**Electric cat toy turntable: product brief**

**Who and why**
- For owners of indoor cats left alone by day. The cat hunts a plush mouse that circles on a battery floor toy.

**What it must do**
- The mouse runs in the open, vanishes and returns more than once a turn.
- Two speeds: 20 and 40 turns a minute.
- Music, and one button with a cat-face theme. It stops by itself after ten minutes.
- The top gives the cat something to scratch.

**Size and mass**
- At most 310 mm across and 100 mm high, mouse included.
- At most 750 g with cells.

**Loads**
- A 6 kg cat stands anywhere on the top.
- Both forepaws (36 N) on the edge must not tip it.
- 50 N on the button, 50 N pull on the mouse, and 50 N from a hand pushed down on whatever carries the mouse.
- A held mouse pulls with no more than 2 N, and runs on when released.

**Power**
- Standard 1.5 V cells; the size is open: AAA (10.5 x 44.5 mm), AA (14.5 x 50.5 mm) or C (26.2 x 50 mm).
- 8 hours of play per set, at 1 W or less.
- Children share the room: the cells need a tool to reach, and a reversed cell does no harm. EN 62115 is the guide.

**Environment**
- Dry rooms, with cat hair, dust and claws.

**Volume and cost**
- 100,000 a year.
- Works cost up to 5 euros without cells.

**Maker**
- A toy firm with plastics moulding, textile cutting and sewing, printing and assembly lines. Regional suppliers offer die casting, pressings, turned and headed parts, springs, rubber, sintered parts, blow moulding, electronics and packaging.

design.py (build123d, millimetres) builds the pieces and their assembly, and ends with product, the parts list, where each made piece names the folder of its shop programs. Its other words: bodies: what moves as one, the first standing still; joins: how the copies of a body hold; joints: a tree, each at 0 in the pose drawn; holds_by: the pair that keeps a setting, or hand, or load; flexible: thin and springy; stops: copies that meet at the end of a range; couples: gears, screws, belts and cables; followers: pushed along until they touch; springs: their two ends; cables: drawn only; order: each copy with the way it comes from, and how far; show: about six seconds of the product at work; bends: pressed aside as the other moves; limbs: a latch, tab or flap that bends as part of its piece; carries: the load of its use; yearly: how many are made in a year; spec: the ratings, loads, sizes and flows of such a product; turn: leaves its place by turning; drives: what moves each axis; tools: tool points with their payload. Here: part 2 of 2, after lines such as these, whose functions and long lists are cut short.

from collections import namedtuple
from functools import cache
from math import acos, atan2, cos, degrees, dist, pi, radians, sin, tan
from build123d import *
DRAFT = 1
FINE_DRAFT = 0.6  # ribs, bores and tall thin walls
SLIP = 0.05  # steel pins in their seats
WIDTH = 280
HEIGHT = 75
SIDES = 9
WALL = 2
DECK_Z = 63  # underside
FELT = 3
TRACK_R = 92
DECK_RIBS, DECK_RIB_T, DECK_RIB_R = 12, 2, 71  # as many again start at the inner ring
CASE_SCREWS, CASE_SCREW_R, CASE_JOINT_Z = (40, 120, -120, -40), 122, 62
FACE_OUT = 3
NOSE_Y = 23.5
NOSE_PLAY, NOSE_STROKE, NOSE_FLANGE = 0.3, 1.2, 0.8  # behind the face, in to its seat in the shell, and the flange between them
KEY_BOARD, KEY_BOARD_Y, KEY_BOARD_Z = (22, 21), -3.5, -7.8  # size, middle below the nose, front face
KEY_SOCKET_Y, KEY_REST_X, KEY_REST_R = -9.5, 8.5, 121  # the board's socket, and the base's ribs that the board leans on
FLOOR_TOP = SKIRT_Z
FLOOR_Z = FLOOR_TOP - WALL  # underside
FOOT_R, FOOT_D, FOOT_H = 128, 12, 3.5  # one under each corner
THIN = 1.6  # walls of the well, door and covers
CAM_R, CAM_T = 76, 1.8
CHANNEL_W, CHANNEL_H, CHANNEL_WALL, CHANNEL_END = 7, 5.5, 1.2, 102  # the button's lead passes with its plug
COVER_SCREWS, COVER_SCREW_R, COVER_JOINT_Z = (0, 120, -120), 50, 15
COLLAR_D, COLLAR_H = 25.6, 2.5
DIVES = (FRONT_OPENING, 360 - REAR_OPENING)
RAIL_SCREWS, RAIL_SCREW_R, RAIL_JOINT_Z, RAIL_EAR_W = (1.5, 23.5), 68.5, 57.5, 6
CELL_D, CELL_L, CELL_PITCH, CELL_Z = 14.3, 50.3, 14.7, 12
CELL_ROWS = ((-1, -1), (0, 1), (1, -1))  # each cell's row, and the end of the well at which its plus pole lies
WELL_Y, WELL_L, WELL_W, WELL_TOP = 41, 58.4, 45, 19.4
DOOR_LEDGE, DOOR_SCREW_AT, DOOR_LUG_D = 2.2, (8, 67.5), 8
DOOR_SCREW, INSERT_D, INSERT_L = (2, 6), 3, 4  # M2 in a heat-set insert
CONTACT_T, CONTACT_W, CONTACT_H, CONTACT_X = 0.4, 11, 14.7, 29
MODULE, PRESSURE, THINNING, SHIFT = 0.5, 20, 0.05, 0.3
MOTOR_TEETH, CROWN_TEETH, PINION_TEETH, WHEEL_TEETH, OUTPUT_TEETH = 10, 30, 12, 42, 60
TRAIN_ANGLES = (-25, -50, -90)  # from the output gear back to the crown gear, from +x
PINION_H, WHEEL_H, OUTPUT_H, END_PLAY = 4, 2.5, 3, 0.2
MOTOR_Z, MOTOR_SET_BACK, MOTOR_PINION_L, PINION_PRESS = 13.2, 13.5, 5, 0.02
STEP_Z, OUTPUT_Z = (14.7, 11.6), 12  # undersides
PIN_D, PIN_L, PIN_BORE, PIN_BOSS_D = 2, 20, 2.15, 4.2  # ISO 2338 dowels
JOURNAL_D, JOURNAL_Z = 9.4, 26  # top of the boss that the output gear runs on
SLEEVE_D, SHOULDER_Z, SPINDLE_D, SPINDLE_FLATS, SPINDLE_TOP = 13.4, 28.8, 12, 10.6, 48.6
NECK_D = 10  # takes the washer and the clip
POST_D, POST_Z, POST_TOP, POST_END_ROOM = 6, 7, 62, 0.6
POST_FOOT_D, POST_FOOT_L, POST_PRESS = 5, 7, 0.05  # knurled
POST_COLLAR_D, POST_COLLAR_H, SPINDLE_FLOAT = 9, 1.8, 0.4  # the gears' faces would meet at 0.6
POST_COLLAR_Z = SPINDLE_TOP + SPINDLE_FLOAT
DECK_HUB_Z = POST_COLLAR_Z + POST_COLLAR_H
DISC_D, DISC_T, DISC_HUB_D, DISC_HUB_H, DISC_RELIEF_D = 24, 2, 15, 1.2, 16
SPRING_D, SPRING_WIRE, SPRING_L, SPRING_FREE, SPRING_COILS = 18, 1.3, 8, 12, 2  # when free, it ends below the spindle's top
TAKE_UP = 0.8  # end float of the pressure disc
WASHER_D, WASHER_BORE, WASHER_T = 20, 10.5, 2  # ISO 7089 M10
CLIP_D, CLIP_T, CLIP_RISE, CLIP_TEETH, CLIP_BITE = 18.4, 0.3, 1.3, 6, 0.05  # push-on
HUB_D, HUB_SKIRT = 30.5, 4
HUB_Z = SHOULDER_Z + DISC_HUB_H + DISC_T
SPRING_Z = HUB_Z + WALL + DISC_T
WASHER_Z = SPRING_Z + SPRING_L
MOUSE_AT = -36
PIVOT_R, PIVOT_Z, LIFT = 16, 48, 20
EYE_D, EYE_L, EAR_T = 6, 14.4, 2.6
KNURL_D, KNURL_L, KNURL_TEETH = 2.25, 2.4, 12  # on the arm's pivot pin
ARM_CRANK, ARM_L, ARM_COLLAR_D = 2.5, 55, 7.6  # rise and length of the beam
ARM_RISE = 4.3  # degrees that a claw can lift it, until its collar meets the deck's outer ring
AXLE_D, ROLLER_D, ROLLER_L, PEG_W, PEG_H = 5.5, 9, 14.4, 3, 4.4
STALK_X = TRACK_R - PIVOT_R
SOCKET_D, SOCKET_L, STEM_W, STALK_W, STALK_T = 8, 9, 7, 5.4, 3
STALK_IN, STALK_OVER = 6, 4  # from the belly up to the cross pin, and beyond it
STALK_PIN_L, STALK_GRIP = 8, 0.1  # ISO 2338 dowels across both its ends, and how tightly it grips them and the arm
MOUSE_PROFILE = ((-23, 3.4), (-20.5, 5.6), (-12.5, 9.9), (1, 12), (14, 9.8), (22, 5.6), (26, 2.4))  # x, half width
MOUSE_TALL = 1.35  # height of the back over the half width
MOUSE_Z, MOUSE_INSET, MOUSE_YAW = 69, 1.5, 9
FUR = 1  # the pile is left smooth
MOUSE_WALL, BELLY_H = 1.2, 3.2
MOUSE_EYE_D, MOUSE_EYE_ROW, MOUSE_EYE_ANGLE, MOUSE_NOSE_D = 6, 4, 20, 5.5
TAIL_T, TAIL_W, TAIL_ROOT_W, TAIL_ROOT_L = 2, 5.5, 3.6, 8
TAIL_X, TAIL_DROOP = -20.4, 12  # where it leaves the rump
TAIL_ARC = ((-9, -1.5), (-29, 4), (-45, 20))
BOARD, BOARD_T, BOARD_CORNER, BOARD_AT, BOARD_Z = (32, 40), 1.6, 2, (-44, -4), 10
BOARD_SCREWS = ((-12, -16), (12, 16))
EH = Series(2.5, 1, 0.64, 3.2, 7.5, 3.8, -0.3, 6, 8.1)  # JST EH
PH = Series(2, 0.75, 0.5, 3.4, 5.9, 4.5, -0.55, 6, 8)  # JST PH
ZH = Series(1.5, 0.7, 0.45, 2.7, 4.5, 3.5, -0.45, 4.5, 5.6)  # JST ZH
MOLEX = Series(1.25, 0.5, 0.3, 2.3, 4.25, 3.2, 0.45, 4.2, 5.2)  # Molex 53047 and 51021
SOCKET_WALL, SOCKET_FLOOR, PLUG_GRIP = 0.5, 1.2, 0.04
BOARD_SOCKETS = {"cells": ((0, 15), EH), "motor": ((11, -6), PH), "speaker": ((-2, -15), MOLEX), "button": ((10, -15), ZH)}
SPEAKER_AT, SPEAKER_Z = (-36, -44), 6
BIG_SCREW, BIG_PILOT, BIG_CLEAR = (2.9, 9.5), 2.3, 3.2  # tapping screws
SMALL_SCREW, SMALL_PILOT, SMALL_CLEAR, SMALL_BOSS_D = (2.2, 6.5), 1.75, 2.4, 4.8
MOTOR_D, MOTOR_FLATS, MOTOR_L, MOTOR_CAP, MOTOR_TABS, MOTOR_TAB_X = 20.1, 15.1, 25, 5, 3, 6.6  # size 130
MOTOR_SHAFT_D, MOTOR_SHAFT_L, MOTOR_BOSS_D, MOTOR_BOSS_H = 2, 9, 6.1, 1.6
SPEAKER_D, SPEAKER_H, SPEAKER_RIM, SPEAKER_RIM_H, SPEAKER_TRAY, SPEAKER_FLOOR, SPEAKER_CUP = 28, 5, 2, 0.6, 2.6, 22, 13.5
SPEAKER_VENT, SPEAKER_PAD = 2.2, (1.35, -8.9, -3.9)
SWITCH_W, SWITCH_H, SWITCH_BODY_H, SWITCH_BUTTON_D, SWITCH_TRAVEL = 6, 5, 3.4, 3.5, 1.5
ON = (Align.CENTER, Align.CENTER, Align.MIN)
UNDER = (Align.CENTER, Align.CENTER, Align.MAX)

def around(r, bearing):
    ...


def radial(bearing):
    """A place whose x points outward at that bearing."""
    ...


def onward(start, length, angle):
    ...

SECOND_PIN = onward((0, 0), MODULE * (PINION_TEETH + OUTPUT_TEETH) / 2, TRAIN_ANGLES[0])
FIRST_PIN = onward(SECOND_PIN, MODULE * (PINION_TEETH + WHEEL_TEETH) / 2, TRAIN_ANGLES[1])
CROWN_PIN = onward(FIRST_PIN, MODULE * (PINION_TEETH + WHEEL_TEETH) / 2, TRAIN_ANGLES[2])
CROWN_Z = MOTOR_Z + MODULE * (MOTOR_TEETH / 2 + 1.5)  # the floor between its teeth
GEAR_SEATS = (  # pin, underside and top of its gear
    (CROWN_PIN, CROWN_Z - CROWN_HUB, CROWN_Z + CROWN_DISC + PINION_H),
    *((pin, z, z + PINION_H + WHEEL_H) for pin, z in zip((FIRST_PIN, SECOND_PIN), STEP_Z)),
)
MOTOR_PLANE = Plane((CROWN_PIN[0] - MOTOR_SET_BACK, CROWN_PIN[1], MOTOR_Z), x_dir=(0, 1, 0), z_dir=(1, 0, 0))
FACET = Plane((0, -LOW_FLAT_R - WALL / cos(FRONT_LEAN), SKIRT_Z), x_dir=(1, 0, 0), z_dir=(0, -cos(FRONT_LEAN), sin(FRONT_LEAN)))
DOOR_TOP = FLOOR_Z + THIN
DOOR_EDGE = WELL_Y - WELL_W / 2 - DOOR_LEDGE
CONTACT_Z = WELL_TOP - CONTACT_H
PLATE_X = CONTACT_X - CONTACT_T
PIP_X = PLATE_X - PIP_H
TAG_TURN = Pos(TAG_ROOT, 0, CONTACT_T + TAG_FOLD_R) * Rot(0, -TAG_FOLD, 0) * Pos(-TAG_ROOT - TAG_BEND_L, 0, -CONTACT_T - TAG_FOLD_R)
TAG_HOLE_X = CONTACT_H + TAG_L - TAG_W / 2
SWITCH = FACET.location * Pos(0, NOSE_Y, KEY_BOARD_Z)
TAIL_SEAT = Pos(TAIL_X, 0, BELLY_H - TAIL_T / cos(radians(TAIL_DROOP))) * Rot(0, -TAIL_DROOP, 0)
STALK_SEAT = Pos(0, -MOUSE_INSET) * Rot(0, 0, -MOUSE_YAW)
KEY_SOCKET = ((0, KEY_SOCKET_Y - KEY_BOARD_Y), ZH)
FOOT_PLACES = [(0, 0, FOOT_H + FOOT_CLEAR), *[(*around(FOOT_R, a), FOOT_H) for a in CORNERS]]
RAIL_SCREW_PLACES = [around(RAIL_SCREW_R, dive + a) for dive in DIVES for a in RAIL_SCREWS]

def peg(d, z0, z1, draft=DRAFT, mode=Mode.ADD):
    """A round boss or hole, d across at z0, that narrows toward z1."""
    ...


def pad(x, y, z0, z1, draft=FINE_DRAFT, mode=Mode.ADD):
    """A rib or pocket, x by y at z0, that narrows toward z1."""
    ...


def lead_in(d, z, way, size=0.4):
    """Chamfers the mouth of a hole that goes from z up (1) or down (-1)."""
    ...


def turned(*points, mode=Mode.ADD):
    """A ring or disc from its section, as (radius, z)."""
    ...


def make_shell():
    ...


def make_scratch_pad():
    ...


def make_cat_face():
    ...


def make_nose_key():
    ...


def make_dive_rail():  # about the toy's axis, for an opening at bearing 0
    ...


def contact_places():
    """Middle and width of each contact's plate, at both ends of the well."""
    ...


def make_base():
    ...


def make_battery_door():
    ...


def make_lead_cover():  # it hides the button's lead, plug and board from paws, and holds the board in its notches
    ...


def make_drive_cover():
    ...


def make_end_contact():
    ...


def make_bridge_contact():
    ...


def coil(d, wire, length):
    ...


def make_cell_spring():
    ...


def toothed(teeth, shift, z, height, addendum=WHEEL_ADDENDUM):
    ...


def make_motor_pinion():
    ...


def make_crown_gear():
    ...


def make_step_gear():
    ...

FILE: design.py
def spindle_outline(z, margin=0):
    """The spindle's section at that height: it narrows by its draft."""
    margin -= (z - SHOULDER_Z) * tan(radians(FINE_DRAFT))
    with BuildSketch(mode=Mode.PRIVATE) as outline:
        Circle(SPINDLE_D / 2 + margin)
        Rectangle(2 * SPINDLE_D, SPINDLE_FLATS + 2 * margin, mode=Mode.INTERSECT)
    return outline.sketch


def make_output_gear():
    bore = JOURNAL_D + 0.25
    with BuildPart() as gear:
        toothed(OUTPUT_TEETH, -SHIFT, OUTPUT_Z, OUTPUT_H)
        peg(SLEEVE_D, OUTPUT_Z + OUTPUT_H, SHOULDER_Z, FINE_DRAFT)
        for z in (SHOULDER_Z, WASHER_Z):
            with BuildSketch(Plane.XY.offset(z)):
                add(spindle_outline(z))
        loft(ruled=True)
        peg(NECK_D, WASHER_Z, SPINDLE_TOP, 0)
        chamfer(gear.faces().sort_by(Axis.Z)[-1].edges(), 0.4)
        # It runs on the base's journal below and on the centre post above
        peg(bore + 2 * (JOURNAL_Z - OUTPUT_Z) * tan(radians(FINE_DRAFT)), OUTPUT_Z, JOURNAL_Z, FINE_DRAFT, Mode.SUBTRACT)
        peg(POST_D + 0.6, JOURNAL_Z, SPINDLE_TOP - 6, FINE_DRAFT, Mode.SUBTRACT)
        peg(POST_D + 0.2, SPINDLE_TOP - 6, SPINDLE_TOP, 0, Mode.SUBTRACT)
        lead_in(bore + 0.3, OUTPUT_Z, 1)
    return gear.part


def post_profile(collar=True):
    """The centre post as (radius, z); without its collar, it is as much longer as the collar takes."""
    r, foot, step, rim = POST_D / 2, POST_FOOT_D / 2, POST_Z + POST_FOOT_L, POST_COLLAR_D / 2
    top = POST_TOP if collar else POST_TOP + POST_COLLAR_H * ((rim / r) ** 2 - 1)
    middle = [(r, POST_COLLAR_Z), (rim, POST_COLLAR_Z), (rim, DECK_HUB_Z), (r, DECK_HUB_Z)] if collar else []
    return [(0, POST_Z), (foot - 0.3, POST_Z), (foot, POST_Z + 0.5), (foot, step), (r, step + 1), *middle, (r, top - 0.6), (r - 0.6, top), (0, top)]


def make_centre_post():
    with BuildPart() as post:
        turned(*post_profile())
    return post.part


def friction_disc(hub_h, seat_z):
    """A ring face that rubs on the hub, keyed to the spindle's flats; its bore is narrowest at seat_z."""
    with BuildPart() as disc:
        peg(DISC_D, 0, DISC_T)
        peg(DISC_RELIEF_D, 0, 0.3, 0, Mode.SUBTRACT)
        peg(DISC_HUB_D, DISC_T, DISC_T + hub_h)
        for z, play in ((0, 0.1 + (DISC_T + hub_h) * tan(radians(FINE_DRAFT))), (DISC_T + hub_h, 0.1)):
            with BuildSketch(Plane.XY.offset(z)):
                add(spindle_outline(seat_z, play))
        loft(ruled=True, mode=Mode.SUBTRACT)
    return disc.part


def make_clutch_disc():
    return friction_disc(DISC_HUB_H, SHOULDER_Z)


def make_pressure_disc():  # its sleeve guides the spring
    return friction_disc(SPRING_L - TAKE_UP, WASHER_Z - TAKE_UP)


def make_clutch_spring():
    return coil(SPRING_D, SPRING_WIRE, SPRING_L)


def make_hub():
    top, ear_y = HUB_Z + WALL, EYE_L / 2 + 0.1 + EAR_T / 2
    with BuildPart() as hub:
        peg(HUB_D, HUB_Z, top)
        with Locations((PIVOT_R - 2, 0)):
            pad(15, 2 * ear_y + EAR_T + 0.6, HUB_Z, top, DRAFT)
        peg(HUB_D, HUB_Z, HUB_Z - HUB_SKIRT)
        peg(COLLAR_D + 1.6, HUB_Z - HUB_SKIRT, HUB_Z, mode=Mode.SUBTRACT)
        peg(SPINDLE_D + 0.2, HUB_Z, top, 0, Mode.SUBTRACT)
        lead_in(SPINDLE_D + 0.2, HUB_Z, 1)
        # Fork for the arm
        with BuildPart(mode=Mode.PRIVATE) as ear:
            for z, length, t in ((top, 10, EAR_T), (PIVOT_Z + EYE_D / 2, EYE_D, EAR_T - 0.36)):
                with BuildSketch(Plane.XY.offset(z)):
                    Rectangle(length, t)
            loft(ruled=True)
            fillet(ear.edges().group_by(Axis.Z)[-1].filter_by(Axis.Y), 2.5)
        with Locations((PIVOT_R, -ear_y), (PIVOT_R, ear_y)):
            add(ear.part)
        with Locations((PIVOT_R + 1, 0)):
            pad(THIN, 2 * ear_y, top, top + 7)
        with Locations(Plane((PIVOT_R, 0, PIVOT_Z), z_dir=(0, 1, 0))):
            Cylinder((PIN_D + SLIP) / 2, 2 * PIN_L, mode=Mode.SUBTRACT)
            lead_in(PIN_D + SLIP, ear_y + EAR_T / 2, -1, 0.4)
    return hub.part


def make_arm():  # about its pivot
    along = Plane((0, 0, ARM_CRANK), z_dir=(1, 0, 0))
    roller_x = STALK_X - SOCKET_L / 2 - ROLLER_L - 0.4
    with BuildPart() as arm:
        with Locations(Plane.XZ):
            peg(EYE_D, 0, EYE_L / 2)
            peg(EYE_D, 0, -EYE_L / 2)
        # Beam of cross section: an upright web and a level one
        with BuildSketch(Plane.XZ):
            Polygon((1, -2.6), (ARM_L, ARM_CRANK - 3.2), (ARM_L, ARM_CRANK + 3.2), (1, 2.6), align=None)
        extrude(amount=0.9, both=True)
        for x, z, half in ((1, 0, EYE_L / 2 - 0.6), (ARM_L, ARM_CRANK, 3.2)):
            with BuildSketch(Plane.YZ.offset(x)), Locations((0, z)):
                Polygon((-half, -0.75), (0, -0.9), (half, -0.75), (half, 0.75), (0, 0.9), (-half, 0.75), align=None)
        loft(ruled=True)
        # Collar and axle of the roller, and the peg of the stalk with the hole for its cross pin
        with Locations(along):
            peg(ARM_COLLAR_D, ARM_L, roller_x, 0)
            peg(AXLE_D, roller_x, STALK_X - SOCKET_L / 2, 0)
        with Locations((STALK_X, 0, ARM_CRANK)):
            Box(SOCKET_L, PEG_W, PEG_H)
            Cylinder((PIN_D + 0.1) / 2, PEG_W, rotation=(90, 0, 0), mode=Mode.SUBTRACT)
        chamfer(arm.faces().sort_by(Axis.X)[-1].edges(), 0.5)
        with Locations(*[(roller_x + ROLLER_L / 2, side * AXLE_D / 2, ARM_CRANK) for side in (-1, 1)]):
            Box(ROLLER_L - 1.5, 3.4, 1.4, mode=Mode.SUBTRACT)  # cores out the axle, and holds its grease
        with Locations(Plane.XZ):
            Cylinder(PIN_BORE / 2, EYE_L, mode=Mode.SUBTRACT)
            lead_in(PIN_BORE, EYE_L / 2, -1, 0.3)
            lead_in(PIN_BORE, -EYE_L / 2, 1, 0.3)
    return arm.part


def make_roller():
    with BuildPart() as roller:
        for end in (-ROLLER_L / 2, ROLLER_L / 2):
            peg(ROLLER_D, 0, end, FINE_DRAFT)
        for end in (-ROLLER_L / 2, ROLLER_L / 2):
            peg(AXLE_D + 0.2 + ROLLER_L * tan(radians(FINE_DRAFT)), end, 0, FINE_DRAFT, Mode.SUBTRACT)
            lead_in(AXLE_D + 0.35, end, -1 if end > 0 else 1, 0.3)
    return roller.part


def neck_outline(margin=0):
    """The stalk's neck, x forward: round in front and square behind, so that the mouse goes on one way only."""
    with BuildSketch(mode=Mode.PRIVATE) as outline:
        SlotOverall(STALK_W + 2 * margin, STALK_T + 2 * margin)
        Rectangle(STALK_W / 2 + margin, STALK_T + 2 * margin, align=(Align.MAX, Align.CENTER))
    return outline.sketch


def make_stalk():  # about the middle of its socket
    belly = MOUSE_Z - PIVOT_Z - ARM_CRANK
    with BuildPart() as stalk:
        with Locations(Plane.YZ):
            peg(SOCKET_D, 0, SOCKET_L / 2)
            peg(SOCKET_D, 0, -SOCKET_L / 2)
        # Stem up to the belly, and neck through it
        with BuildSketch():
            SlotOverall(STEM_W, STALK_T, rotation=90)
        extrude(amount=belly)
        with BuildSketch(Plane.XY.offset(belly)):
            add(neck_outline(), rotation=90)
        extrude(amount=STALK_IN + STALK_OVER)
        chamfer(stalk.faces().sort_by(Axis.Z)[-1].edges(), 0.5)
        # It grips the arm's peg, a pin through that, and a pin inside the mouse
        Box(SOCKET_L, PEG_W - STALK_GRIP, PEG_H - STALK_GRIP, mode=Mode.SUBTRACT)
        with Locations(Plane.XZ, Plane.YZ.shift_origin((0, 0, belly + STALK_IN))):
            Cylinder((PIN_D - STALK_GRIP) / 2, SOCKET_D + 1, mode=Mode.SUBTRACT)
    return stalk.part


def mouse_plan(inset=0, half=False):
    """The mouse from above, drawn in by about inset."""
    rump, nose, wide = MOUSE_PROFILE[0][0], MOUSE_PROFILE[-1][0], max(w for _, w in MOUSE_PROFILE)
    middle, shorter = (rump + nose) / 2, 1 - 2 * inset / (nose - rump)
    points = [(middle + (x - middle) * shorter, w * (1 - inset / wide)) for x, w in MOUSE_PROFILE]
    with BuildSketch(mode=Mode.PRIVATE) as plan:
        with BuildLine():
            Spline(*points)
            if half:
                Polyline(points[0], (points[0][0], 0), (points[-1][0], 0), points[-1])
            else:
                Spline(*[(x, -w) for x, w in points])
                for x, w in (points[0], points[-1]):
                    Line((x, -w), (x, w))
        make_face()
    return plan.sketch


@cache
def mouse_form(inset=0):
    """The mouse's back, standing on z = 0."""
    wide = max(w for _, w in MOUSE_PROFILE)
    with BuildPart(mode=Mode.PRIVATE) as back:
        revolve(mouse_plan(inset, half=True), Axis.X, 180)
        scale(by=(1, 1, (MOUSE_TALL * wide - inset) / (wide - inset)), about=(0, 0, 0))
    return back.part


def make_mouse_fur():
    with BuildPart() as fur:
        add(mouse_form())
        add(mouse_form(FUR), mode=Mode.SUBTRACT)
    return fur.part


def make_mouse_back():
    with BuildPart() as back:
        add(mouse_form(FUR + 0.05))
        add(mouse_form(FUR + MOUSE_WALL + 0.2), mode=Mode.SUBTRACT)
    return back.part

def make_mouse_belly():
    lip = FUR + MOUSE_WALL + 0.45
    with BuildPart() as belly:
        for sections, mode in ((((0, 1.8), (BELLY_H, 0.1)), Mode.ADD), (((BELLY_H, lip), (BELLY_H + 1, lip + 0.35)), Mode.ADD), (((MOUSE_WALL, lip + 1.9), (BELLY_H + 1, lip + 1.5)), Mode.SUBTRACT)):
            for z, inset in sections:
                with BuildSketch(Plane.XY.offset(z)):
                    add(mouse_plan(inset))
            loft(ruled=True, mode=mode)
        # Notch for the tail, and the socket for the stalk with a rib across and a bed for the pin
        with Locations((TAIL_X + TAIL_ROOT_L / 2 + 1, 0)):
            pad(TAIL_ROOT_L - 2, TAIL_ROOT_W, MOUSE_WALL - 0.2, BELLY_H + 1)
        with Locations(TAIL_SEAT):
            Box(2 * TAIL_ROOT_L + 4, TAIL_ROOT_W + 0.2, 6, align=ON, mode=Mode.SUBTRACT)
        pad(MOUSE_WALL, 2 * (max(w for _, w in MOUSE_PROFILE) - lip - 1), MOUSE_WALL, BELLY_H + 0.8)
        with BuildSketch(Plane.XY.offset(MOUSE_WALL)), Locations(STALK_SEAT):
            RectangleRounded(STALK_W + 3, STALK_T + 3.4, 1.6)
        extrude(amount=STALK_IN - MOUSE_WALL, taper=DRAFT)
        for z, margin in ((0, 0.12), (STALK_IN, 0)):
            with BuildSketch(Plane.XY.offset(z)), Locations(STALK_SEAT):
                add(neck_outline(margin))
        loft(ruled=True, mode=Mode.SUBTRACT)
        with Locations(STALK_SEAT * Pos(0, 0, STALK_IN)):
            Cylinder((PIN_D + SLIP) / 2, STALK_PIN_L, rotation=(90, 0, 0), mode=Mode.SUBTRACT)
    return belly.part


def make_mouse_tail():
    with BuildPart() as tail:
        with BuildSketch() as outline:
            SlotArc(Edge.make_three_point_arc(*TAIL_ARC), TAIL_W)
            with Locations(((TAIL_ROOT_L + TAIL_ARC[0][0]) / 2, 0)):
                Rectangle(TAIL_ROOT_L - TAIL_ARC[0][0], TAIL_ROOT_W)
            fillet(outline.vertices().sort_by(Axis.X)[-2:], 1)
        extrude(amount=TAIL_T)
    return tail.part


def make_mouse_eye():
    with BuildPart() as eye:
        Cylinder(MOUSE_EYE_D / 2, FUR, align=ON)
    return eye.part


def make_mouse_nose():
    with BuildPart() as nose:
        with Locations((0, 0, MOUSE_NOSE_D / 3)):
            Sphere(MOUSE_NOSE_D / 2)
        split(bisect_by=Plane.XY)
    return nose.part


def circuit_board(size, screws, sockets):
    with BuildPart() as board:
        with BuildSketch():
            RectangleRounded(*size, BOARD_CORNER)
            for at in screws:
                with Locations(at):
                    Circle(SMALL_CLEAR / 2, mode=Mode.SUBTRACT)
            for at, series in sockets:
                with Locations(at), GridLocations(series.pitch, 0, 2, 1):
                    Circle(series.hole / 2, mode=Mode.SUBTRACT)
        extrude(amount=BOARD_T)
    return board.part


def make_main_board():
    return circuit_board(BOARD, BOARD_SCREWS, BOARD_SOCKETS.values())


def make_button_board():
    return circuit_board(KEY_BOARD, (), [KEY_SOCKET])


def make_socket(series):  # upright, two poles, with a slot for the plug's key
    with BuildPart() as socket:
        with Locations((0, series.middle)):
            Box(series.width, series.depth, series.height, align=ON)
            with Locations((0, 0, SOCKET_FLOOR)):
                Box(series.width - 2 * SOCKET_WALL, series.depth - 2 * SOCKET_WALL, series.height, align=ON, mode=Mode.SUBTRACT)
            with Locations((0, series.depth / 2 - 0.2, 2)):
                Box(1.2, 1, series.height, align=ON, mode=Mode.SUBTRACT)
        with Locations((0, 0, -series.tail)), GridLocations(series.pitch, 0, 2, 1):
            Box(series.pin, series.pin, series.tail + series.height - 1, align=ON)
    return socket.part


def make_plug(series):  # where it sits in its socket
    less = 2 * SOCKET_WALL - PLUG_GRIP
    with BuildPart() as plug:
        with Locations((0, series.middle)):
            with Locations((0, 0, SOCKET_FLOOR)):
                Box(series.width - less, series.depth - less, series.height - SOCKET_FLOOR, align=ON)
            with Locations((0, 0, series.height)):
                Box(series.width - 0.1, series.depth, series.plug_top - series.height, align=ON)
            with Locations((0, series.depth / 2 - 0.3, 2.2)):
                Box(1, 0.6, series.height - 2.2, align=ON)
        with Locations((0, 0, SOCKET_FLOOR)), GridLocations(series.pitch, 0, 2, 1):
            Box(series.pin, series.pin, series.height - 2, align=ON, mode=Mode.SUBTRACT)
    return plug.part


def make_motor():
    with BuildPart() as motor:
        for less, top, length in ((0, 0, MOTOR_L - MOTOR_CAP), (1, MOTOR_CAP - MOTOR_L, MOTOR_CAP)):
            with BuildSketch(Plane.XY.offset(top)):
                Circle((MOTOR_D - less) / 2)
                Rectangle(MOTOR_D + 1, MOTOR_FLATS - less, mode=Mode.INTERSECT)
            extrude(amount=-length)
        fillet(motor.faces().sort_by(Axis.Z)[-1].edges(), 0.9)
        Cylinder(MOTOR_BOSS_D / 2, MOTOR_BOSS_H, align=ON)
        Cylinder(MOTOR_SHAFT_D / 2 + 0.02, 2 * MOTOR_BOSS_H + 2, mode=Mode.SUBTRACT)
        with Locations((0, 0, -MOTOR_L)):
            Cylinder(MOTOR_BOSS_D / 2, MOTOR_TABS / 2, align=UNDER)
            with GridLocations(2 * MOTOR_TAB_X, 0, 2, 1):
                Box(0.4, 2, MOTOR_TABS, align=UNDER)
    return motor.part


def make_motor_shaft():
    with BuildPart() as shaft:
        peg(MOTOR_SHAFT_D, -MOTOR_BOSS_H - 0.9, MOTOR_SHAFT_L, 0)
        chamfer(shaft.edges().group_by(Axis.Z)[-1], 0.2)
    return shaft.part


def make_speaker_basket():
    a, b, g = SPEAKER_D / 2 - SPEAKER_RIM - 0.8, SPEAKER_FLOOR / 2, -SPEAKER_RIM_H
    with BuildPart() as basket:
        turned((0, -SPEAKER_TRAY), (b, -SPEAKER_TRAY), (a, g), (SPEAKER_D / 2, g), (SPEAKER_D / 2, g - 0.5), (a + 0.5, g - 0.5), (b + 0.4, -SPEAKER_TRAY - 0.5), (0, -SPEAKER_TRAY - 0.5))
        with PolarLocations((SPEAKER_CUP + SPEAKER_FLOOR) / 4, 6):
            Cylinder(SPEAKER_VENT / 2, 4 * SPEAKER_H, mode=Mode.SUBTRACT)
        peg(SPEAKER_CUP, -SPEAKER_H, -SPEAKER_TRAY, 0)
        fillet(basket.edges().group_by(Axis.Z)[0], 0.5)
    return basket.part


def make_speaker_cone():
    rim, coil, low = SPEAKER_D / 2 - SPEAKER_RIM, 0.36 * SPEAKER_CUP, 0.6 - SPEAKER_TRAY
    back = ((0, low + 1.2), (coil / 2, low + 0.9), (coil, low), (rim - 2.8, -SPEAKER_RIM_H), (rim - 0.02, -SPEAKER_RIM_H))
    with BuildPart() as cone:
        turned(*back, *[(r, z + 0.25) for r, z in back[::-1]])
    return cone.part


def make_speaker_gasket():
    with BuildPart() as gasket:
        Cylinder(SPEAKER_D / 2, SPEAKER_RIM_H, align=UNDER)
        Cylinder(SPEAKER_D / 2 - SPEAKER_RIM, SPEAKER_RIM_H, align=UNDER, mode=Mode.SUBTRACT)
    return gasket.part


def make_speaker_terminals():
    with BuildPart() as terminals, Locations((0, SPEAKER_PAD[1], -SPEAKER_TRAY - 0.5)):
        Box(5.1, 3.6, 0.8, align=UNDER)
    return terminals.part


def make_switch():
    with BuildPart() as switch:
        Box(SWITCH_W, SWITCH_W, SWITCH_BODY_H, align=ON)
        with Locations((0, 0, SWITCH_BODY_H)):
            Cylinder(SWITCH_BUTTON_D / 2 + 0.1, SWITCH_TRAVEL + 0.8, align=UNDER, mode=Mode.SUBTRACT)
        with GridLocations(7.4, 4.5, 2, 2):
            Box(1.6, 0.7, 0.3, align=ON)
    return switch.part


def make_switch_button():
    with BuildPart() as button:
        peg(SWITCH_BUTTON_D, SWITCH_BODY_H - 0.8, SWITCH_H, 0)
        fillet(button.faces().sort_by(Axis.Z)[-1].edges(), 0.4)
    return button.part


def make_cell():
    r, can = CELL_D / 2, CELL_L - 1.2
    with BuildPart() as cell:
        turned((0, 0), (r - 0.4, 0), (r, 0.5), (r, can - 0.5), (r - 0.4, can), (2.55, can), (2.55, CELL_L), (0, CELL_L))
    return cell.part


def make_foot():
    with BuildPart() as foot:
        Cone(0.42 * FOOT_D, FOOT_D / 2, FOOT_H, align=UNDER)
    return foot.part


def make_dowel(d, length):
    with BuildPart() as dowel:
        Cylinder(d / 2, length, align=ON)
        chamfer(dowel.edges().filter_by(GeomType.CIRCLE), d / 10)
    return dowel.part


def make_pivot_pin():
    with BuildPart() as pin:
        add(make_dowel(PIN_D, PIN_L))
        with BuildSketch(Plane.XY.offset(0.2)):
            Polygon(*[onward((0, 0), KNURL_D / 2 - 0.18 * (k % 2), 180 * k / KNURL_TEETH) for k in range(2 * KNURL_TEETH)], align=None)
        extrude(amount=KNURL_L)
    return pin.part


def cross_recess(d, top):
    with Locations((0, 0, top)):
        for turn in (0, 90):
            Box(d, d / 4, 0.9 * d, rotation=(0, 0, turn), mode=Mode.SUBTRACT)


def make_screw(d, length):  # pan head
    with BuildPart() as screw:
        turned((0, -length), (0.1 * d, -length), (d / 2, 0.8 * d - length), (d / 2, 0), (0.95 * d, 0), (0.95 * d, 0.48 * d), (0.62 * d, 0.83 * d), (0, 0.83 * d))
        cross_recess(d, 0.83 * d)
    return screw.part


def make_door_screw():  # countersunk
    d, length = DOOR_SCREW
    with BuildPart() as screw:
        turned((0, -length), (d / 2 - 0.2, -length), (d / 2, 0.2 - length), (d / 2, -1.1), (1.9, -0.2), (1.9, 0), (0, 0))
        cross_recess(d - 0.2, 0)
    return screw.part


def make_insert():  # its knurl is left smooth
    with BuildPart() as insert:
        Cylinder(INSERT_D / 2, INSERT_L, align=UNDER)
        Cylinder(DOOR_SCREW[0] / 2, INSERT_L, align=UNDER, mode=Mode.SUBTRACT)
    return insert.part


def make_washer():
    with BuildPart() as washer:
        Cylinder(WASHER_D / 2, WASHER_T, align=ON)
        Cylinder(WASHER_BORE / 2, WASHER_T, align=ON, mode=Mode.SUBTRACT)
    return washer.part


def make_clip():  # dished, so that its teeth bite when it is pushed back
    bore, knee, rim = (NECK_D - CLIP_BITE) / 2, CLIP_D / 2 - 2, CLIP_D / 2
    with BuildPart() as clip:
        turned((bore, CLIP_RISE), (knee, 0), (rim, 0), (rim, CLIP_T), (knee, CLIP_T), (bore, CLIP_RISE + CLIP_T))
        with PolarLocations(bore, CLIP_TEETH):
            Box(2 * (knee - bore) - 0.4, 1, 4 * CLIP_RISE, mode=Mode.SUBTRACT)
    return clip.part


def meshed(angle, teeth, toward, other_teeth):
    """How a gear stands that meshes with one turned by angle, and lies from it in the direction toward."""
    return toward + 180 - 180 / other_teeth - (angle - toward) * teeth / other_teeth


def eye_place(side):
    x, w = MOUSE_PROFILE[MOUSE_EYE_ROW]
    skin = mouse_form().faces().sort_by(SortBy.AREA)[-1]
    spot = Vector(x + 2, side * w * cos(radians(MOUSE_EYE_ANGLE)), w * MOUSE_TALL * sin(radians(MOUSE_EYE_ANGLE)))
    spot = skin.closest_points(spot)[0]
    return Plane(spot - 0.25 * skin.normal_at(spot), z_dir=skin.normal_at(spot)).location


TURN = radial(MOUSE_AT)
OUTPUT_ANGLE = MOUSE_AT - 90
SECOND_ANGLE = meshed(OUTPUT_ANGLE, OUTPUT_TEETH, TRAIN_ANGLES[0], PINION_TEETH)
FIRST_ANGLE = meshed(SECOND_ANGLE, WHEEL_TEETH, TRAIN_ANGLES[1], PINION_TEETH)
CROWN_ANGLE = meshed(FIRST_ANGLE, WHEEL_TEETH, TRAIN_ANGLES[2], PINION_TEETH)
ROTOR_ANGLE = 90 + (CROWN_ANGLE + 180 / CROWN_TEETH - 180) * CROWN_TEETH / MOTOR_TEETH
PIVOT = TURN * Pos(PIVOT_R, 0, PIVOT_Z)
ROLLER = PIVOT * Pos(STALK_X - SOCKET_L / 2 - 0.2 - ROLLER_L / 2, 0, ARM_CRANK) * Rot(0, 90, 0)
STALK = PIVOT * Pos(STALK_X, 0, ARM_CRANK)
MOUSE = TURN * Pos(TRACK_R, 0, MOUSE_Z) * Rot(0, 0, 90 + MOUSE_YAW) * Pos(0, MOUSE_INSET)
MOUSE_BACK = MOUSE * Pos(0, 0, BELLY_H)
FACE = FACET.location
OVER = Rot(180, 0, 0)
SOCKETS = [Pos(*BOARD_AT, BOARD_Z + BOARD_T) * Pos(*at) for at, _ in BOARD_SOCKETS.values()] + [SWITCH * Pos(0, KEY_SOCKET_Y, -BOARD_T) * OVER]
SOCKET_SERIES = [series for _, series in (*BOARD_SOCKETS.values(), KEY_SOCKET)]
SPEAKER = Pos(*SPEAKER_AT, SPEAKER_Z) * OVER
CONTACTS = [Plane((end * CONTACT_X, y, CONTACT_Z), x_dir=(0, 0, 1), z_dir=(-end, 0, 0)).location for end, y, _ in contact_places()]
CELLS = [Pos(0, WELL_Y + row * CELL_PITCH, CELL_Z) * Rot(0, 90 * plus, 0) for row, plus in CELL_ROWS]

if __name__ == "__main__":
    step_gear, eye, cell, foot = make_step_gear(), make_mouse_eye(), make_cell(), make_foot()
    signal_socket, signal_plug = make_socket(ZH), make_plug(ZH)
    end_contact, bridge_contact, pin = make_end_contact(), make_bridge_contact(), make_dowel(PIN_D, PIN_L)
    big_screw, small_screw = make_screw(*BIG_SCREW), make_screw(*SMALL_SCREW)
    dive_rail, cell_spring, stalk_pin = make_dive_rail(), make_cell_spring(), make_dowel(PIN_D, STALK_PIN_L)
    assembly = Compound(children=[
        Location() * make_base(),  # Base-1
        Location() * make_shell(),  # Shell-1
        Pos(0, 0, DECK_Z + WALL) * make_scratch_pad(),  # Scratch pad-1
        *[Rot(0, 0, dive) * dive_rail for dive in DIVES],  # Dive rail
        FACE * make_cat_face(),  # Cat face-1
        FACE * Pos(0, NOSE_Y) * make_nose_key(),  # Nose key-1
        SWITCH * make_switch(),  # Tactile switch-1
        SWITCH * make_switch_button(),  # Switch button-1
        SWITCH * Pos(0, KEY_BOARD_Y, -BOARD_T) * make_button_board(),  # Button board-1
        Pos(*BOARD_AT, BOARD_Z) * make_main_board(),  # Main board-1
        SOCKETS[0] * make_socket(EH),  # Supply socket-1
        SOCKETS[0] * make_plug(EH),  # Supply plug-1
        SOCKETS[1] * make_socket(PH),  # Socket-1
        SOCKETS[1] * make_plug(PH),  # Plug-1
        SOCKETS[2] * make_socket(MOLEX),  # Audio socket-1
        SOCKETS[2] * make_plug(MOLEX),  # Audio plug-1
        *[place * signal_socket for place in SOCKETS[3:]],  # Signal socket
        *[place * signal_plug for place in SOCKETS[3:]],  # Signal plug
        SPEAKER * make_speaker_basket(),  # Speaker basket-1
        SPEAKER * make_speaker_cone(),  # Speaker cone-1
        SPEAKER * make_speaker_gasket(),  # Speaker gasket-1
        SPEAKER * make_speaker_terminals(),  # Speaker terminals-1
        *[place * end_contact for place in CONTACTS[::2]],  # End contact
        *[place * bridge_contact for place in CONTACTS[1::2]],  # Bridge contact
        *[place * Pos(0, 0, -PLATE_X) * cell_spring for place in CELLS],  # Cell spring
        *[place * Pos(0, 0, PIP_X - CELL_L) * cell for place in CELLS],  # Cell
        Location() * make_battery_door(),  # Battery door-1
        Location() * make_lead_cover(),  # Lead cover-1
        Location() * make_drive_cover(),  # Drive cover-1
        MOTOR_PLANE.location * make_motor(),  # Motor-1
        MOTOR_PLANE.location * make_motor_shaft(),  # Motor shaft-1
        MOTOR_PLANE.location * Pos(0, 0, MOTOR_SHAFT_L - MOTOR_PINION_L) * Rot(0, 0, ROTOR_ANGLE) * make_motor_pinion(),  # Motor pinion-1
        Pos(*CROWN_PIN, CROWN_Z) * Rot(0, 0, CROWN_ANGLE) * make_crown_gear(),  # Crown gear-1
        Pos(*FIRST_PIN, STEP_Z[0]) * Rot(0, 0, FIRST_ANGLE) * step_gear,  # Step gear-1
        Pos(*SECOND_PIN, STEP_Z[1]) * Rot(0, 0, SECOND_ANGLE) * step_gear,  # Step gear-2
        TURN * make_output_gear(),  # Output gear-1
        *[Pos(*at, FLOOR_TOP) * pin for at, _, _ in GEAR_SEATS],  # Pin
        Location() * make_centre_post(),  # Centre post-1
        TURN * Pos(0, 0, HUB_Z) * OVER * make_clutch_disc(),  # Clutch disc-1
        TURN * make_hub(),  # Hub-1
        TURN * Pos(0, 0, HUB_Z + WALL) * make_pressure_disc(),  # Pressure disc-1
        Pos(0, 0, SPRING_Z) * make_clutch_spring(),  # Clutch spring-1
        Pos(0, 0, WASHER_Z) * make_washer(),  # Washer-1
        Pos(0, 0, WASHER_Z + WASHER_T) * make_clip(),  # Clip-1
        PIVOT * Rot(90, 0, 0) * Pos(0, 0, -PIN_L / 2) * make_pivot_pin(),  # Pivot pin-1
        PIVOT * make_arm(),  # Arm-1
        ROLLER * make_roller(),  # Roller-1
        STALK * make_stalk(),  # Stalk-1
        *[place * Rot(90, 0, 0) * Pos(0, 0, -STALK_PIN_L / 2) * stalk_pin for place in (STALK, MOUSE * STALK_SEAT * Pos(0, 0, STALK_IN))],  # Stalk pin
        MOUSE * make_mouse_belly(),  # Mouse belly-1
        MOUSE_BACK * make_mouse_back(),  # Mouse back-1
        MOUSE_BACK * make_mouse_fur(),  # Mouse fur-1
        MOUSE * TAIL_SEAT * make_mouse_tail(),  # Mouse tail-1
        *[MOUSE_BACK * eye_place(side) * eye for side in (-1, 1)],  # Mouse eye
        MOUSE_BACK * Pos(MOUSE_PROFILE[-1][0], 0, 1.2) * Rot(0, 90, 0) * make_mouse_nose(),  # Mouse nose-1
        *[Pos(*around(CASE_SCREW_R, a), CASE_JOINT_Z - WALL) * OVER * big_screw for a in CASE_SCREWS],  # Case screw
        *[Pos(*around(COVER_SCREW_R, a), COVER_JOINT_Z + THIN) * big_screw for a in COVER_SCREWS],  # Cover screw
        *[Pos(*BOARD_AT, BOARD_Z + BOARD_T) * Pos(*at) * small_screw for at in BOARD_SCREWS],  # Board screw
        *[Pos(*at, RAIL_JOINT_Z - THIN) * OVER * small_screw for at in RAIL_SCREW_PLACES],  # Rail screw
        Pos(*DOOR_SCREW_AT, DOOR_TOP) * OVER * make_insert(),  # Insert-1
        Pos(*DOOR_SCREW_AT, FLOOR_Z) * OVER * make_door_screw(),  # Door screw-1
        *[Pos(*at) * foot for at in FOOT_PLACES],  # Foot
    ])


def made(folder, material, finish, **more):
    return {"folder": folder, "material": material, "finish": finish, **more}


def point(place, *at):
    return list((place * Pos(*at)).position)


def way(place, *along):
    return list((place * Pos(*along)).position - place.position)


def lead(colour, *points):
    """A 26 AWG wire through these points."""
    near = [(points[max(k - 1, 0)], points[min(k + 1, len(points) - 1)]) for k in range(len(points))]
    return {"d": 1, "finish": f"{colour} plastic", "through": [["frame", list(p), list((Vector(*b) - Vector(*a)).normalized())] for p, (a, b) in zip(points, near)]}


def into(socket, pole):
    """The last points of a wire, from one height for all series down into pole 1 or 2 of a plug."""
    series = SOCKET_SERIES[socket]
    return [point(SOCKETS[socket], (pole - 1.5) * series.pitch, 0, z) for z in (PH.plug_top + 1, series.plug_top)]


def put(*copies, come=(0, 0, 1), travel=60, **more):
    return {"put": list(copies), "from": list(come), "travel": travel, **more}


def copies(name, count, first=1):
    return [f"{name}-{k}" for k in range(first, first + count)]


UP, DOWN, OUT, IN = (0, 0, 1), (0, 0, -1), way(FACE, 0, 0, 1), way(FACE, 0, 0, -1)
OUTWARD, FORWARD = way(TURN, 1, 0, 0), way(TURN, 0, 1, 0)
WHITE, BLACK, NATURAL, PLUSH, RED = "#f1f0ee plastic", "#141414 plastic", "#ebe8dc plastic", "#f4f2e6 fabric", "#d3131f felt"
MOTOR = "small brushed DC motor 130, 4 V, 12500 rpm"
LOUDSPEAKER = "small loudspeaker 28 x 5, 8 ohm, 0.5 W"
TACTILE = "long-travel tactile switch 6 x 6 x 5, rubber dome, surface mount, 1.6 N, closes at 0.8 of 1.5 mm"
MOUSE_PIECES = ["Mouse belly-1", "Mouse back-1", "Mouse fur-1", "Mouse tail-1", "Mouse eye-1", "Mouse eye-2", "Mouse nose-1"]
MOTOR_TABS_AT = [point(MOTOR_PLANE.location, side * MOTOR_TAB_X, 0, -MOTOR_L - MOTOR_TABS) for side in (-1, 1)]
TAGS_AT = [point(place * TAG_TURN, TAG_HOLE_X, 0, 0) for place in CONTACTS[::2]]
PADS_AT = [point(SPEAKER, side * SPEAKER_PAD[0], *SPEAKER_PAD[1:]) for side in (-1, 1)]
WIRE_Z = FLOOR_TOP + 1
SOCKET_COPIES = ["Supply socket-1", "Socket-1", "Audio socket-1", *copies("Signal socket", 2)]  # cells, motor, speaker, button; the last is on the button board
PLUG_COPIES = ["Supply plug-1", "Plug-1", "Audio plug-1", *copies("Signal plug", 2)]
SPRUNG_CONTACTS = ["Bridge contact-2", "Bridge contact-1", "End contact-2"]  # at the minus poles, row by row

product = {
    "name": "Electric cat toy turntable",
    "yearly": 100000,
    "pieces": {
        "Base": made("base", "HIPS", BLACK),
        "Shell": made("shell", "ABS", WHITE),
        "Scratch pad": made("scratch_pad", "felt", "#38393d felt"),
        "Dive rail": made("dive_rail", "ABS", BLACK),
        "Cat face": made("cat_face", "ABS", WHITE),
        "Nose key": made("nose_key", "ABS", "#eeb4c8 plastic"),
        "Battery door": made("battery_door", "HIPS", BLACK),
        "Lead cover": made("lead_cover", "HIPS", BLACK),
        "Drive cover": made("drive_cover", "HIPS", BLACK),
        "End contact": made("end_contact", "steel DC01", "nickel", set=True),
        "Bridge contact": made("bridge_contact", "steel DC01", "nickel", set=True),
        "Cell spring": made("cell_spring", "spring steel", "nickel"),
        "Centre post": made("centre_post", "cold-heading steel C10C", "nickel"),
        "Motor pinion": made("motor_pinion", "acetal (POM)", NATURAL),
        "Crown gear": made("crown_gear", "PA6", NATURAL),
        "Step gear": made("step_gear", "acetal (POM)", NATURAL),
        "Output gear": made("output_gear", "PA6", NATURAL),
        "Clutch disc": made("clutch_disc", "acetal (POM)", NATURAL),
        "Pressure disc": made("pressure_disc", "acetal (POM)", NATURAL),
        "Clutch spring": made("clutch_spring", "stainless steel 304", "stainless steel"),
        "Hub": made("hub", "ABS", BLACK),
        "Arm": made("arm", "PA6-GF30", BLACK),
        "Roller": made("roller", "acetal (POM)", BLACK),
        "Stalk": made("stalk", "TPU", "black rubber"),
        "Mouse belly": made("mouse_belly", "HIPS", WHITE),
        "Mouse back": made("mouse_back", "HIPS", WHITE),
        "Mouse fur": made("mouse_fur", "fabric", PLUSH),  # plush
        "Mouse tail": made("mouse_tail", "fabric", PLUSH, flexible=True),  # a strip of plush
        "Mouse eye": made("mouse_eye", "felt", RED),
        "Main board": made("main_board", "FR4", "green"),
        "Button board": made("button_board", "FR4", "green"),
        "Mouse nose": {"bought": "felt pompom 5.5 mm", "material": "felt", "finish": RED, "grams": 0.02},
        "Motor": {"bought": MOTOR, "material": "steel", "finish": "zinc steel", "grams": 16.6},
        "Motor shaft": {"bought": MOTOR, "material": "steel", "finish": "steel", "grams": 0.27},
        "Speaker basket": {"bought": LOUDSPEAKER, "material": "zinc steel", "finish": "zinc steel", "grams": 5.2},
        "Speaker cone": {"bought": LOUDSPEAKER, "material": "paper or polyester film", "finish": "black", "grams": 0.16, "flexible": True},
        "Speaker gasket": {"bought": LOUDSPEAKER, "material": "grey board", "finish": "grey", "grams": 0.08},
        "Speaker terminals": {"bought": LOUDSPEAKER, "material": "epoxy board with solder pads", "finish": "green", "grams": 0.03},
        "Tactile switch": {"bought": TACTILE, "material": "pa6", "finish": "black plastic", "grams": 0.25},
        "Switch button": {"bought": TACTILE, "material": "silicone", "finish": "grey rubber", "grams": 0.05},
        "Supply socket": {"bought": "JST B2B-EH-A keyed header, 2 poles, 3 A", "material": "pa6", "finish": NATURAL, "grams": 0.15},
        "Supply plug": {"bought": "JST EHR-2 keyed plug, 2 poles, 3 A", "material": "pa6", "finish": NATURAL, "grams": 0.12},
        "Socket": {"bought": "JST B2B-PH-K keyed header, 2 poles, 2 A", "material": "pa6", "finish": NATURAL, "grams": 0.12},
        "Plug": {"bought": "JST PHR-2 keyed plug, 2 poles, 2 A", "material": "pa6", "finish": NATURAL, "grams": 0.1},
        "Audio socket": {"bought": "Molex 53047-0210 keyed header, 2 poles, 1 A", "material": "pa6", "finish": NATURAL, "grams": 0.05},
        "Audio plug": {"bought": "Molex 51021-0200 keyed plug, 2 poles, 1 A", "material": "pa6", "finish": NATURAL, "grams": 0.04},
        "Signal socket": {"bought": "JST B2B-ZR keyed header, 2 poles, 1 A", "material": "pa6", "finish": NATURAL, "grams": 0.07},
        "Signal plug": {"bought": "JST ZHR-2 keyed plug, 2 poles, 1 A", "material": "pa6", "finish": NATURAL, "grams": 0.05},
        "Cell": {"bought": "CELL AA"},
        "Pin": {"bought": f"ISO2338 {PIN_D}x{PIN_L}"},
        "Pivot pin": {"bought": f"knurled pin {PIN_D} x {PIN_L}, straight knurl at one end", "material": "steel", "finish": "nickel", "grams": 0.5},
        "Stalk pin": {"bought": f"ISO2338 {PIN_D}x{STALK_PIN_L}"},
        "Washer": {"bought": "ISO7089 M10"},
        "Clip": {"bought": f"push-on retaining clip for a {NECK_D} mm shaft, toothed", "material": "spring steel", "finish": "blackened steel", "grams": 0.45},
        "Case screw": {"bought": "TAPPING %gx%g" % BIG_SCREW},
        "Cover screw": {"bought": "TAPPING %gx%g" % BIG_SCREW},
        "Board screw": {"bought": "TAPPING %gx%g" % SMALL_SCREW},
        "Rail screw": {"bought": "TAPPING %gx%g" % SMALL_SCREW},
        "Door screw": {"bought": "countersunk screw ISO 7046 M%g x %g, cross recess" % DOOR_SCREW, "material": "steel", "finish": "zinc steel", "grams": 0.15,
                       "threads": [{"male": True, "d": DOOR_SCREW[0], "pitch": 0.4, "from": [0, 0, -1.1], "to": [0, 0, -DOOR_SCREW[1]]}]},
        "Insert": {"bought": f"INSERT M{DOOR_SCREW[0]}x{INSERT_L}"},
        "Foot": {"bought": f"FOOT {FOOT_D}x{FOOT_H}"},
    },
    "bodies": {
        "frame": ["Base-1"],
        "rotor": ["Motor shaft-1", "Motor pinion-1"],
        "crown gear": ["Crown gear-1"],
        "first step gear": ["Step gear-1"],
        "second step gear": ["Step gear-2"],
        "spindle": ["Output gear-1", "Clutch disc-1", "Clutch spring-1", "Washer-1", "Clip-1"],
        "pressure disc": ["Pressure disc-1"],
        "hub": ["Hub-1", "Pivot pin-1"],
        "arm": ["Arm-1", "Stalk-1", *copies("Stalk pin", 2), *MOUSE_PIECES],
        "roller": ["Roller-1"],
        "key": ["Nose key-1"],
        "switch button": ["Switch button-1"],
    },
    "joins": [
        ["Scratch pad-1", "Shell-1", "glue"], ["Cat face-1", "Shell-1", "glue"], ["Speaker gasket-1", "Base-1", "glue"], ["Lead cover-1", "Base-1", "glue"],
        *[[name, "Base-1", "glue"] for name in copies("Foot", SIDES + 1)],
        # The gear pins and the button board are shut in
        *[[name, "Base-1", "stake"] for name in copies("End contact", 2) + copies("Bridge contact", 2)],  # by their folded tags
        *[[spring, plate, "solder"] for spring, plate in zip(copies("Cell spring", 3), SPRUNG_CONTACTS)],
        ["Centre post-1", "Base-1", "press"],  # by its knurl
        ["Clip-1", "Output gear-1", "press"],  # by its teeth
        ["Insert-1", "Base-1", "press"],  # melted in
        ["Pivot pin-1", "Hub-1", "press"],  # by its knurl
        ["Motor pinion-1", "Motor shaft-1", "press"],  # with crush ribs
        ["Stalk-1", "Arm-1", "press"], *[[name, "Stalk-1", "press"] for name in copies("Stalk pin", 2)],  # the pins hold the stalk on the arm, and the mouse on the stalk
        ["Mouse back-1", "Mouse belly-1", "glue"], ["Mouse tail-1", "Mouse belly-1", "glue"], ["Mouse fur-1", "Mouse back-1", "glue"],
        *[[name, "Mouse fur-1", "glue"] for name in MOUSE_PIECES[-3:]],
        *[[name, "Main board-1", "solder"] for name in SOCKET_COPIES[:-1]],
        [SOCKET_COPIES[-1], "Button board-1", "solder"], ["Tactile switch-1", "Button board-1", "solder"],
        *[[plug, socket, "press"] for plug, socket in zip(PLUG_COPIES, SOCKET_COPIES)],  # a friction lock that pulls apart by hand
    ],
    "joints": [
        {"name": "turn", "type": "hinge", "on": "frame", "moves": "spindle", "at": [0, 0, JOURNAL_Z], "axis": UP},
        {"name": "clutch", "type": "hinge", "on": "spindle", "moves": "hub", "at": [0, 0, HUB_Z], "axis": UP, "holds_by": ["Pressure disc-1", "Hub-1"]},
        {"name": "clutch take-up", "type": "slide", "on": "spindle", "moves": "pressure disc", "at": [0, 0, SPRING_Z], "axis": UP, "range": [0, TAKE_UP]},
        {"name": "lift", "type": "hinge", "on": "hub", "moves": "arm", "at": point(PIVOT, 0, 0, 0), "axis": way(TURN, 0, -1, 0), "range": [-LIFT - 1, ARM_RISE]},
        {"name": "roller", "type": "hinge", "on": "arm", "moves": "roller", "at": point(ROLLER, 0, 0, 0), "axis": OUTWARD},
        {"name": "second step", "type": "hinge", "on": "frame", "moves": "second step gear", "at": [*SECOND_PIN, STEP_Z[1]], "axis": UP},
        {"name": "first step", "type": "hinge", "on": "frame", "moves": "first step gear", "at": [*FIRST_PIN, STEP_Z[0]], "axis": UP},
        {"name": "crown", "type": "hinge", "on": "frame", "moves": "crown gear", "at": [*CROWN_PIN, CROWN_Z], "axis": UP},
        {"name": "motor", "type": "hinge", "on": "frame", "moves": "rotor", "at": list(MOTOR_PLANE.origin), "axis": [1, 0, 0]},
        {"name": "button", "type": "slide", "on": "frame", "moves": "key", "at": point(FACE, 0, NOSE_Y, FACE_OUT), "axis": IN, "range": [-NOSE_PLAY, NOSE_STROKE]},
        {"name": "switch", "type": "slide", "on": "frame", "moves": "switch button", "at": point(SWITCH, 0, 0, SWITCH_H), "axis": IN, "range": [0, SWITCH_TRAVEL]},
    ],
    "stops": [
        *[{"joint": "clutch take-up", "at": at, "between": ["Pressure disc-1", other]} for at, other in ((0, "Hub-1"), (TAKE_UP, "Washer-1"))],
        {"joint": "lift", "at": ARM_RISE, "between": ["Arm-1", "Shell-1"]},
        {"joint": "button", "at": -NOSE_PLAY, "between": ["Nose key-1", "Cat face-1"]},
        {"joint": "button", "at": NOSE_STROKE, "between": ["Nose key-1", "Shell-1"]},  # after the switch has closed, and before it is solid
    ],
    "couples": [
        {"follows": "second step", "drive": "turn", "ratio": -OUTPUT_TEETH / PINION_TEETH, "between": ["Step gear-2", "Output gear-1"]},
        {"follows": "first step", "drive": "second step", "ratio": -WHEEL_TEETH / PINION_TEETH, "between": ["Step gear-1", "Step gear-2"]},
        {"follows": "crown", "drive": "first step", "ratio": -WHEEL_TEETH / PINION_TEETH, "between": ["Crown gear-1", "Step gear-1"]},
        {"follows": "motor", "drive": "crown", "ratio": CROWN_TEETH / MOTOR_TEETH, "between": ["Motor pinion-1", "Crown gear-1"]},
    ],
    "limbs": [{"name": "tail", "of": "Mouse tail-1", "box": [[-60, -30, -1], [-4, 30, TAIL_T + 1]], "at": point(MOUSE * TAIL_SEAT, -4, 0, TAIL_T / 2), "axis": way(MOUSE, 0, 1, 0), "range": [0, 60]}],
    "followers": [
        {"joint": "lift", "between": ["Roller-1", "Base-1"], "toward": -1},  # left alone, the roller stays on the cam, clear of the dive rails
        {"joint": "switch", "between": ["Switch button-1", "Nose key-1"], "toward": -1},  # its dome pushes the key back
    ],
    "bends": [["Mouse tail-1", "Shell-1"], ["Mouse tail-1", "Scratch pad-1"]],

    "springs": [
        {"copy": "Clutch spring-1", "from": ["spindle", [0, 0, WASHER_Z]], "to": ["pressure disc", [0, 0, SPRING_Z]]},
        *[{"copy": name, "from": ["frame", point(place, 0, 0, -PLATE_X)], "to": ["frame", point(place, 0, 0, PIP_X - CELL_L)]} for name, place in zip(copies("Cell spring", 3), CELLS)],
    ],
    # At 3 V the motor gives 0.5 N mm at 7,600 rpm: 41 rpm and, after the gears' losses, 0.05 N m at the spindle; at 0.525 A twice that, more than the clutch passes.
    "drives": [{"joint": "turn", "by": ["Motor-1", "Motor shaft-1"], "rated": 0.05, "peak": 0.1, "speed": 245, "brake": False}],
    "tools": [{"on": "Stalk-1", "at": point(MOUSE, 0, 0, STALK_IN), "payload_kg": 0.008}],
    "carries": [{"on": ["Scratch pad-1"], "newtons": 60}],
    # One rail: 4.5 V, falling to 3 V, from three AA cells, 0.2 to 0.3 A running and 1.35 A at most, by Supply plug-1 to the main board, through Q3 (against reversed cells) and F1 (0.75 A).
    # Motor: switched by Q1 with pulse width from U1, which reads the cells' voltage and holds a mean of 3 V (fast) or 1.8 V (slow), freewheel diode D1, by Plug-1. Speaker: Q2, by Audio plug-1.
    # Nose button (slow, fast, stop): input of U1, from Signal plug-2 by Signal plug-1. No brake, encoder, sensor or fan.
    # U1 is flashed with the main board's firmware at the test pads.
    "cables": [
        lead("red", TAGS_AT[0], (-29, 22, 22.8), (-40, 16.5, 22.6), (-44, 13, 22.4), *into(0, 1)),
        lead("black", TAGS_AT[1], (22, 54, 22.6), (-18, 22, 22.6), (-34, 12, 22.6), (-40.5, 11, 22.6), *into(0, 2)),
        lead("red", MOTOR_TABS_AT[0], (-21, -37, 14), (-25, -29, 18), (-28, -17, 22.6), (-32.5, -12.5, 22.6), *into(1, 1)),
        lead("black", MOTOR_TABS_AT[1], (-20.5, -23.5, 14), (-23.5, -18, 18), (-26, -12, 22), (-29.5, -10, 22.6), *into(1, 2)),
        *[lead("yellow", at, (at[0] - 2, at[1] + 2, 13), (at[0] - 8, -27, 21), (at[0] - 9.5, -22, 22.6), *into(2, k + 1)) for k, at in enumerate(PADS_AT)],
        *[lead(colour, *into(3, k + 1)[::-1], (x - 33, -22, 22.6), (x - 30, -32, 21), (x - 22, -50, 15), (x - 10, -62, 8), (x, -CAM_R + 6, WIRE_Z), (x, -CAM_R, WIRE_Z), (x, -CHANNEL_END, WIRE_Z),
               (x, -CHANNEL_END - 4.5, 8), (x, -CHANNEL_END - 6, 12.5), (x, -CHANNEL_END - 8.5, 16.8), *into(4, k + 1)) for k, (colour, x) in enumerate((("white", -0.7), ("blue", 0.7)))],
    ],
    "order": [
        put("Base-1"),
        put("Insert-1", come=DOWN, travel=15),
        put("End contact-1", come=DOWN, travel=30),
        *[step for spring, plate, place in zip(copies("Cell spring", 3), SPRUNG_CONTACTS, CELLS) for step in (
            {"group": plate, "steps": [put(plate), put(spring, come=way(place, 0, 0, 1), travel=10)]}, put("@" + plate, come=DOWN, travel=30))],
        put(*copies("Pin", 3)),
        put("Output gear-1"),
        put("Step gear-2"),
        {"group": "motor", "steps": [put("Motor-1", "Motor shaft-1"), put("Motor pinion-1", come=(1, 0, 0), travel=15)]},
        put("@motor"),
        put("Crown gear-1"),
        put("Step gear-1"),
        put("Speaker basket-1", "Speaker cone-1", "Speaker gasket-1", "Speaker terminals-1"),
        {"group": "main board", "steps": [put("Main board-1"), put(*SOCKET_COPIES[:-1], travel=15)]},
        put("@main board"),
        put(*copies("Board screw", 2)),
        {"group": "button", "steps": [put("Button board-1"), put("Tactile switch-1", "Switch button-1", come=OUT, travel=15), put(SOCKET_COPIES[-1], come=IN, travel=15)]},
        put("@button", come=way(FACE, 0, 1, 0), travel=40),
        put(*PLUG_COPIES[:-1]),
        put(PLUG_COPIES[-1], come=IN, travel=15),
        put("Lead cover-1"),
        put("Drive cover-1"),
        put(*copies("Cover screw", 3)),
        put("Clutch disc-1"),
        {"group": "arm", "steps": [put("Arm-1"), put("Roller-1", come=OUTWARD, travel=35), put("Stalk-1", come=OUTWARD, travel=20), put("Stalk pin-1", come=FORWARD, travel=15),
                                   put("Hub-1", come=DOWN, travel=30), put("Pivot pin-1", come=FORWARD, travel=30)]},
        put("@arm"),
        put("Pressure disc-1"),
        put("Clutch spring-1"),
        put("Washer-1"),
        put("Clip-1"),
        put("Centre post-1"),
        {"group": "top", "steps": [put("Shell-1"), put(*copies("Dive rail", 2), come=DOWN, travel=70), put(*copies("Rail screw", 4), come=DOWN, travel=70),
                                   put("Scratch pad-1"), put("Nose key-1", come=OUT, travel=15), put("Cat face-1", come=OUT, travel=20)]},
        put("@top", travel=90),
        put(*copies("Case screw", 4), come=DOWN, travel=80),
        {"group": "belly", "steps": [put("Mouse belly-1"), put("Mouse tail-1", travel=25)]},
        put("@belly", travel=30),
        put("Stalk pin-2", come=way(TURN, -1, 0, 0), travel=20),
        {"group": "mouse", "steps": [put("Mouse back-1"), put("Mouse fur-1", travel=25),
                                     *[put(f"Mouse eye-{k + 1}", come=way(MOUSE, 0.3, side, 0.4), travel=15) for k, side in enumerate((-1, 1))], put("Mouse nose-1", come=way(MOUSE, 1, 0, 0), travel=15)]},
        put("@mouse", travel=30),
        put(*copies("Foot", SIDES + 1), come=DOWN, travel=10),
        put(*copies("Cell", 3), come=DOWN, travel=25),
        put("Battery door-1", come=(0, cos(radians(25)), -sin(radians(25))), travel=30, turn={"at": [0, DOOR_EDGE + 0.25, FLOOR_Z], "axis": [1, 0, 0], "angle": -25}),
        put("Door screw-1", come=DOWN, travel=15),
    ],
    "show": [
        {"move": {"button": NOSE_STROKE}, "seconds": 0.35}, {"move": {"button": 0}, "seconds": 0.35},
        {"move": {"turn": 12, "tail": TAIL_DROOP}, "seconds": 0.1, "steady": True},
        {"move": {"turn": 324}, "seconds": 2.6, "steady": True},
        {"move": {"turn": 348, "button": NOSE_STROKE}, "seconds": 0.2, "steady": True},
        {"move": {"turn": 396, "button": 0}, "seconds": 0.2, "steady": True},
        {"move": {"turn": 1080}, "seconds": 2.85, "steady": True},
    ],
    "spec": {"size": [WIDTH, None, None], "grams": 640, "volts": 4.5, "watts": 1, "run_hours": 8,  # 570 g and three cells
             "loads": [{"on": "Scratch pad-1", "newtons": 36, "way": DOWN, "at": [0, -DECK_RIB_R, DECK_Z + WALL + FELT]},  # both forepaws beside the slot
                       {"on": "Shell-1", "newtons": 36, "way": DOWN, "at": [0, -CASE_SCREW_R, HEIGHT]},  # and on the rim, between two feet
                       {"on": "Arm-1", "newtons": 50, "way": DOWN, "at": point(STALK, 0, 0, PEG_H / 2)},  # a hand through an opening
                       {"on": "Mouse belly-1", "newtons": 50, "way": UP, "at": point(MOUSE * STALK_SEAT, 0, 0, STALK_IN)},  # a cat that stands on the deck and tugs
                       {"on": "Nose key-1", "newtons": 50, "way": IN}]},
}
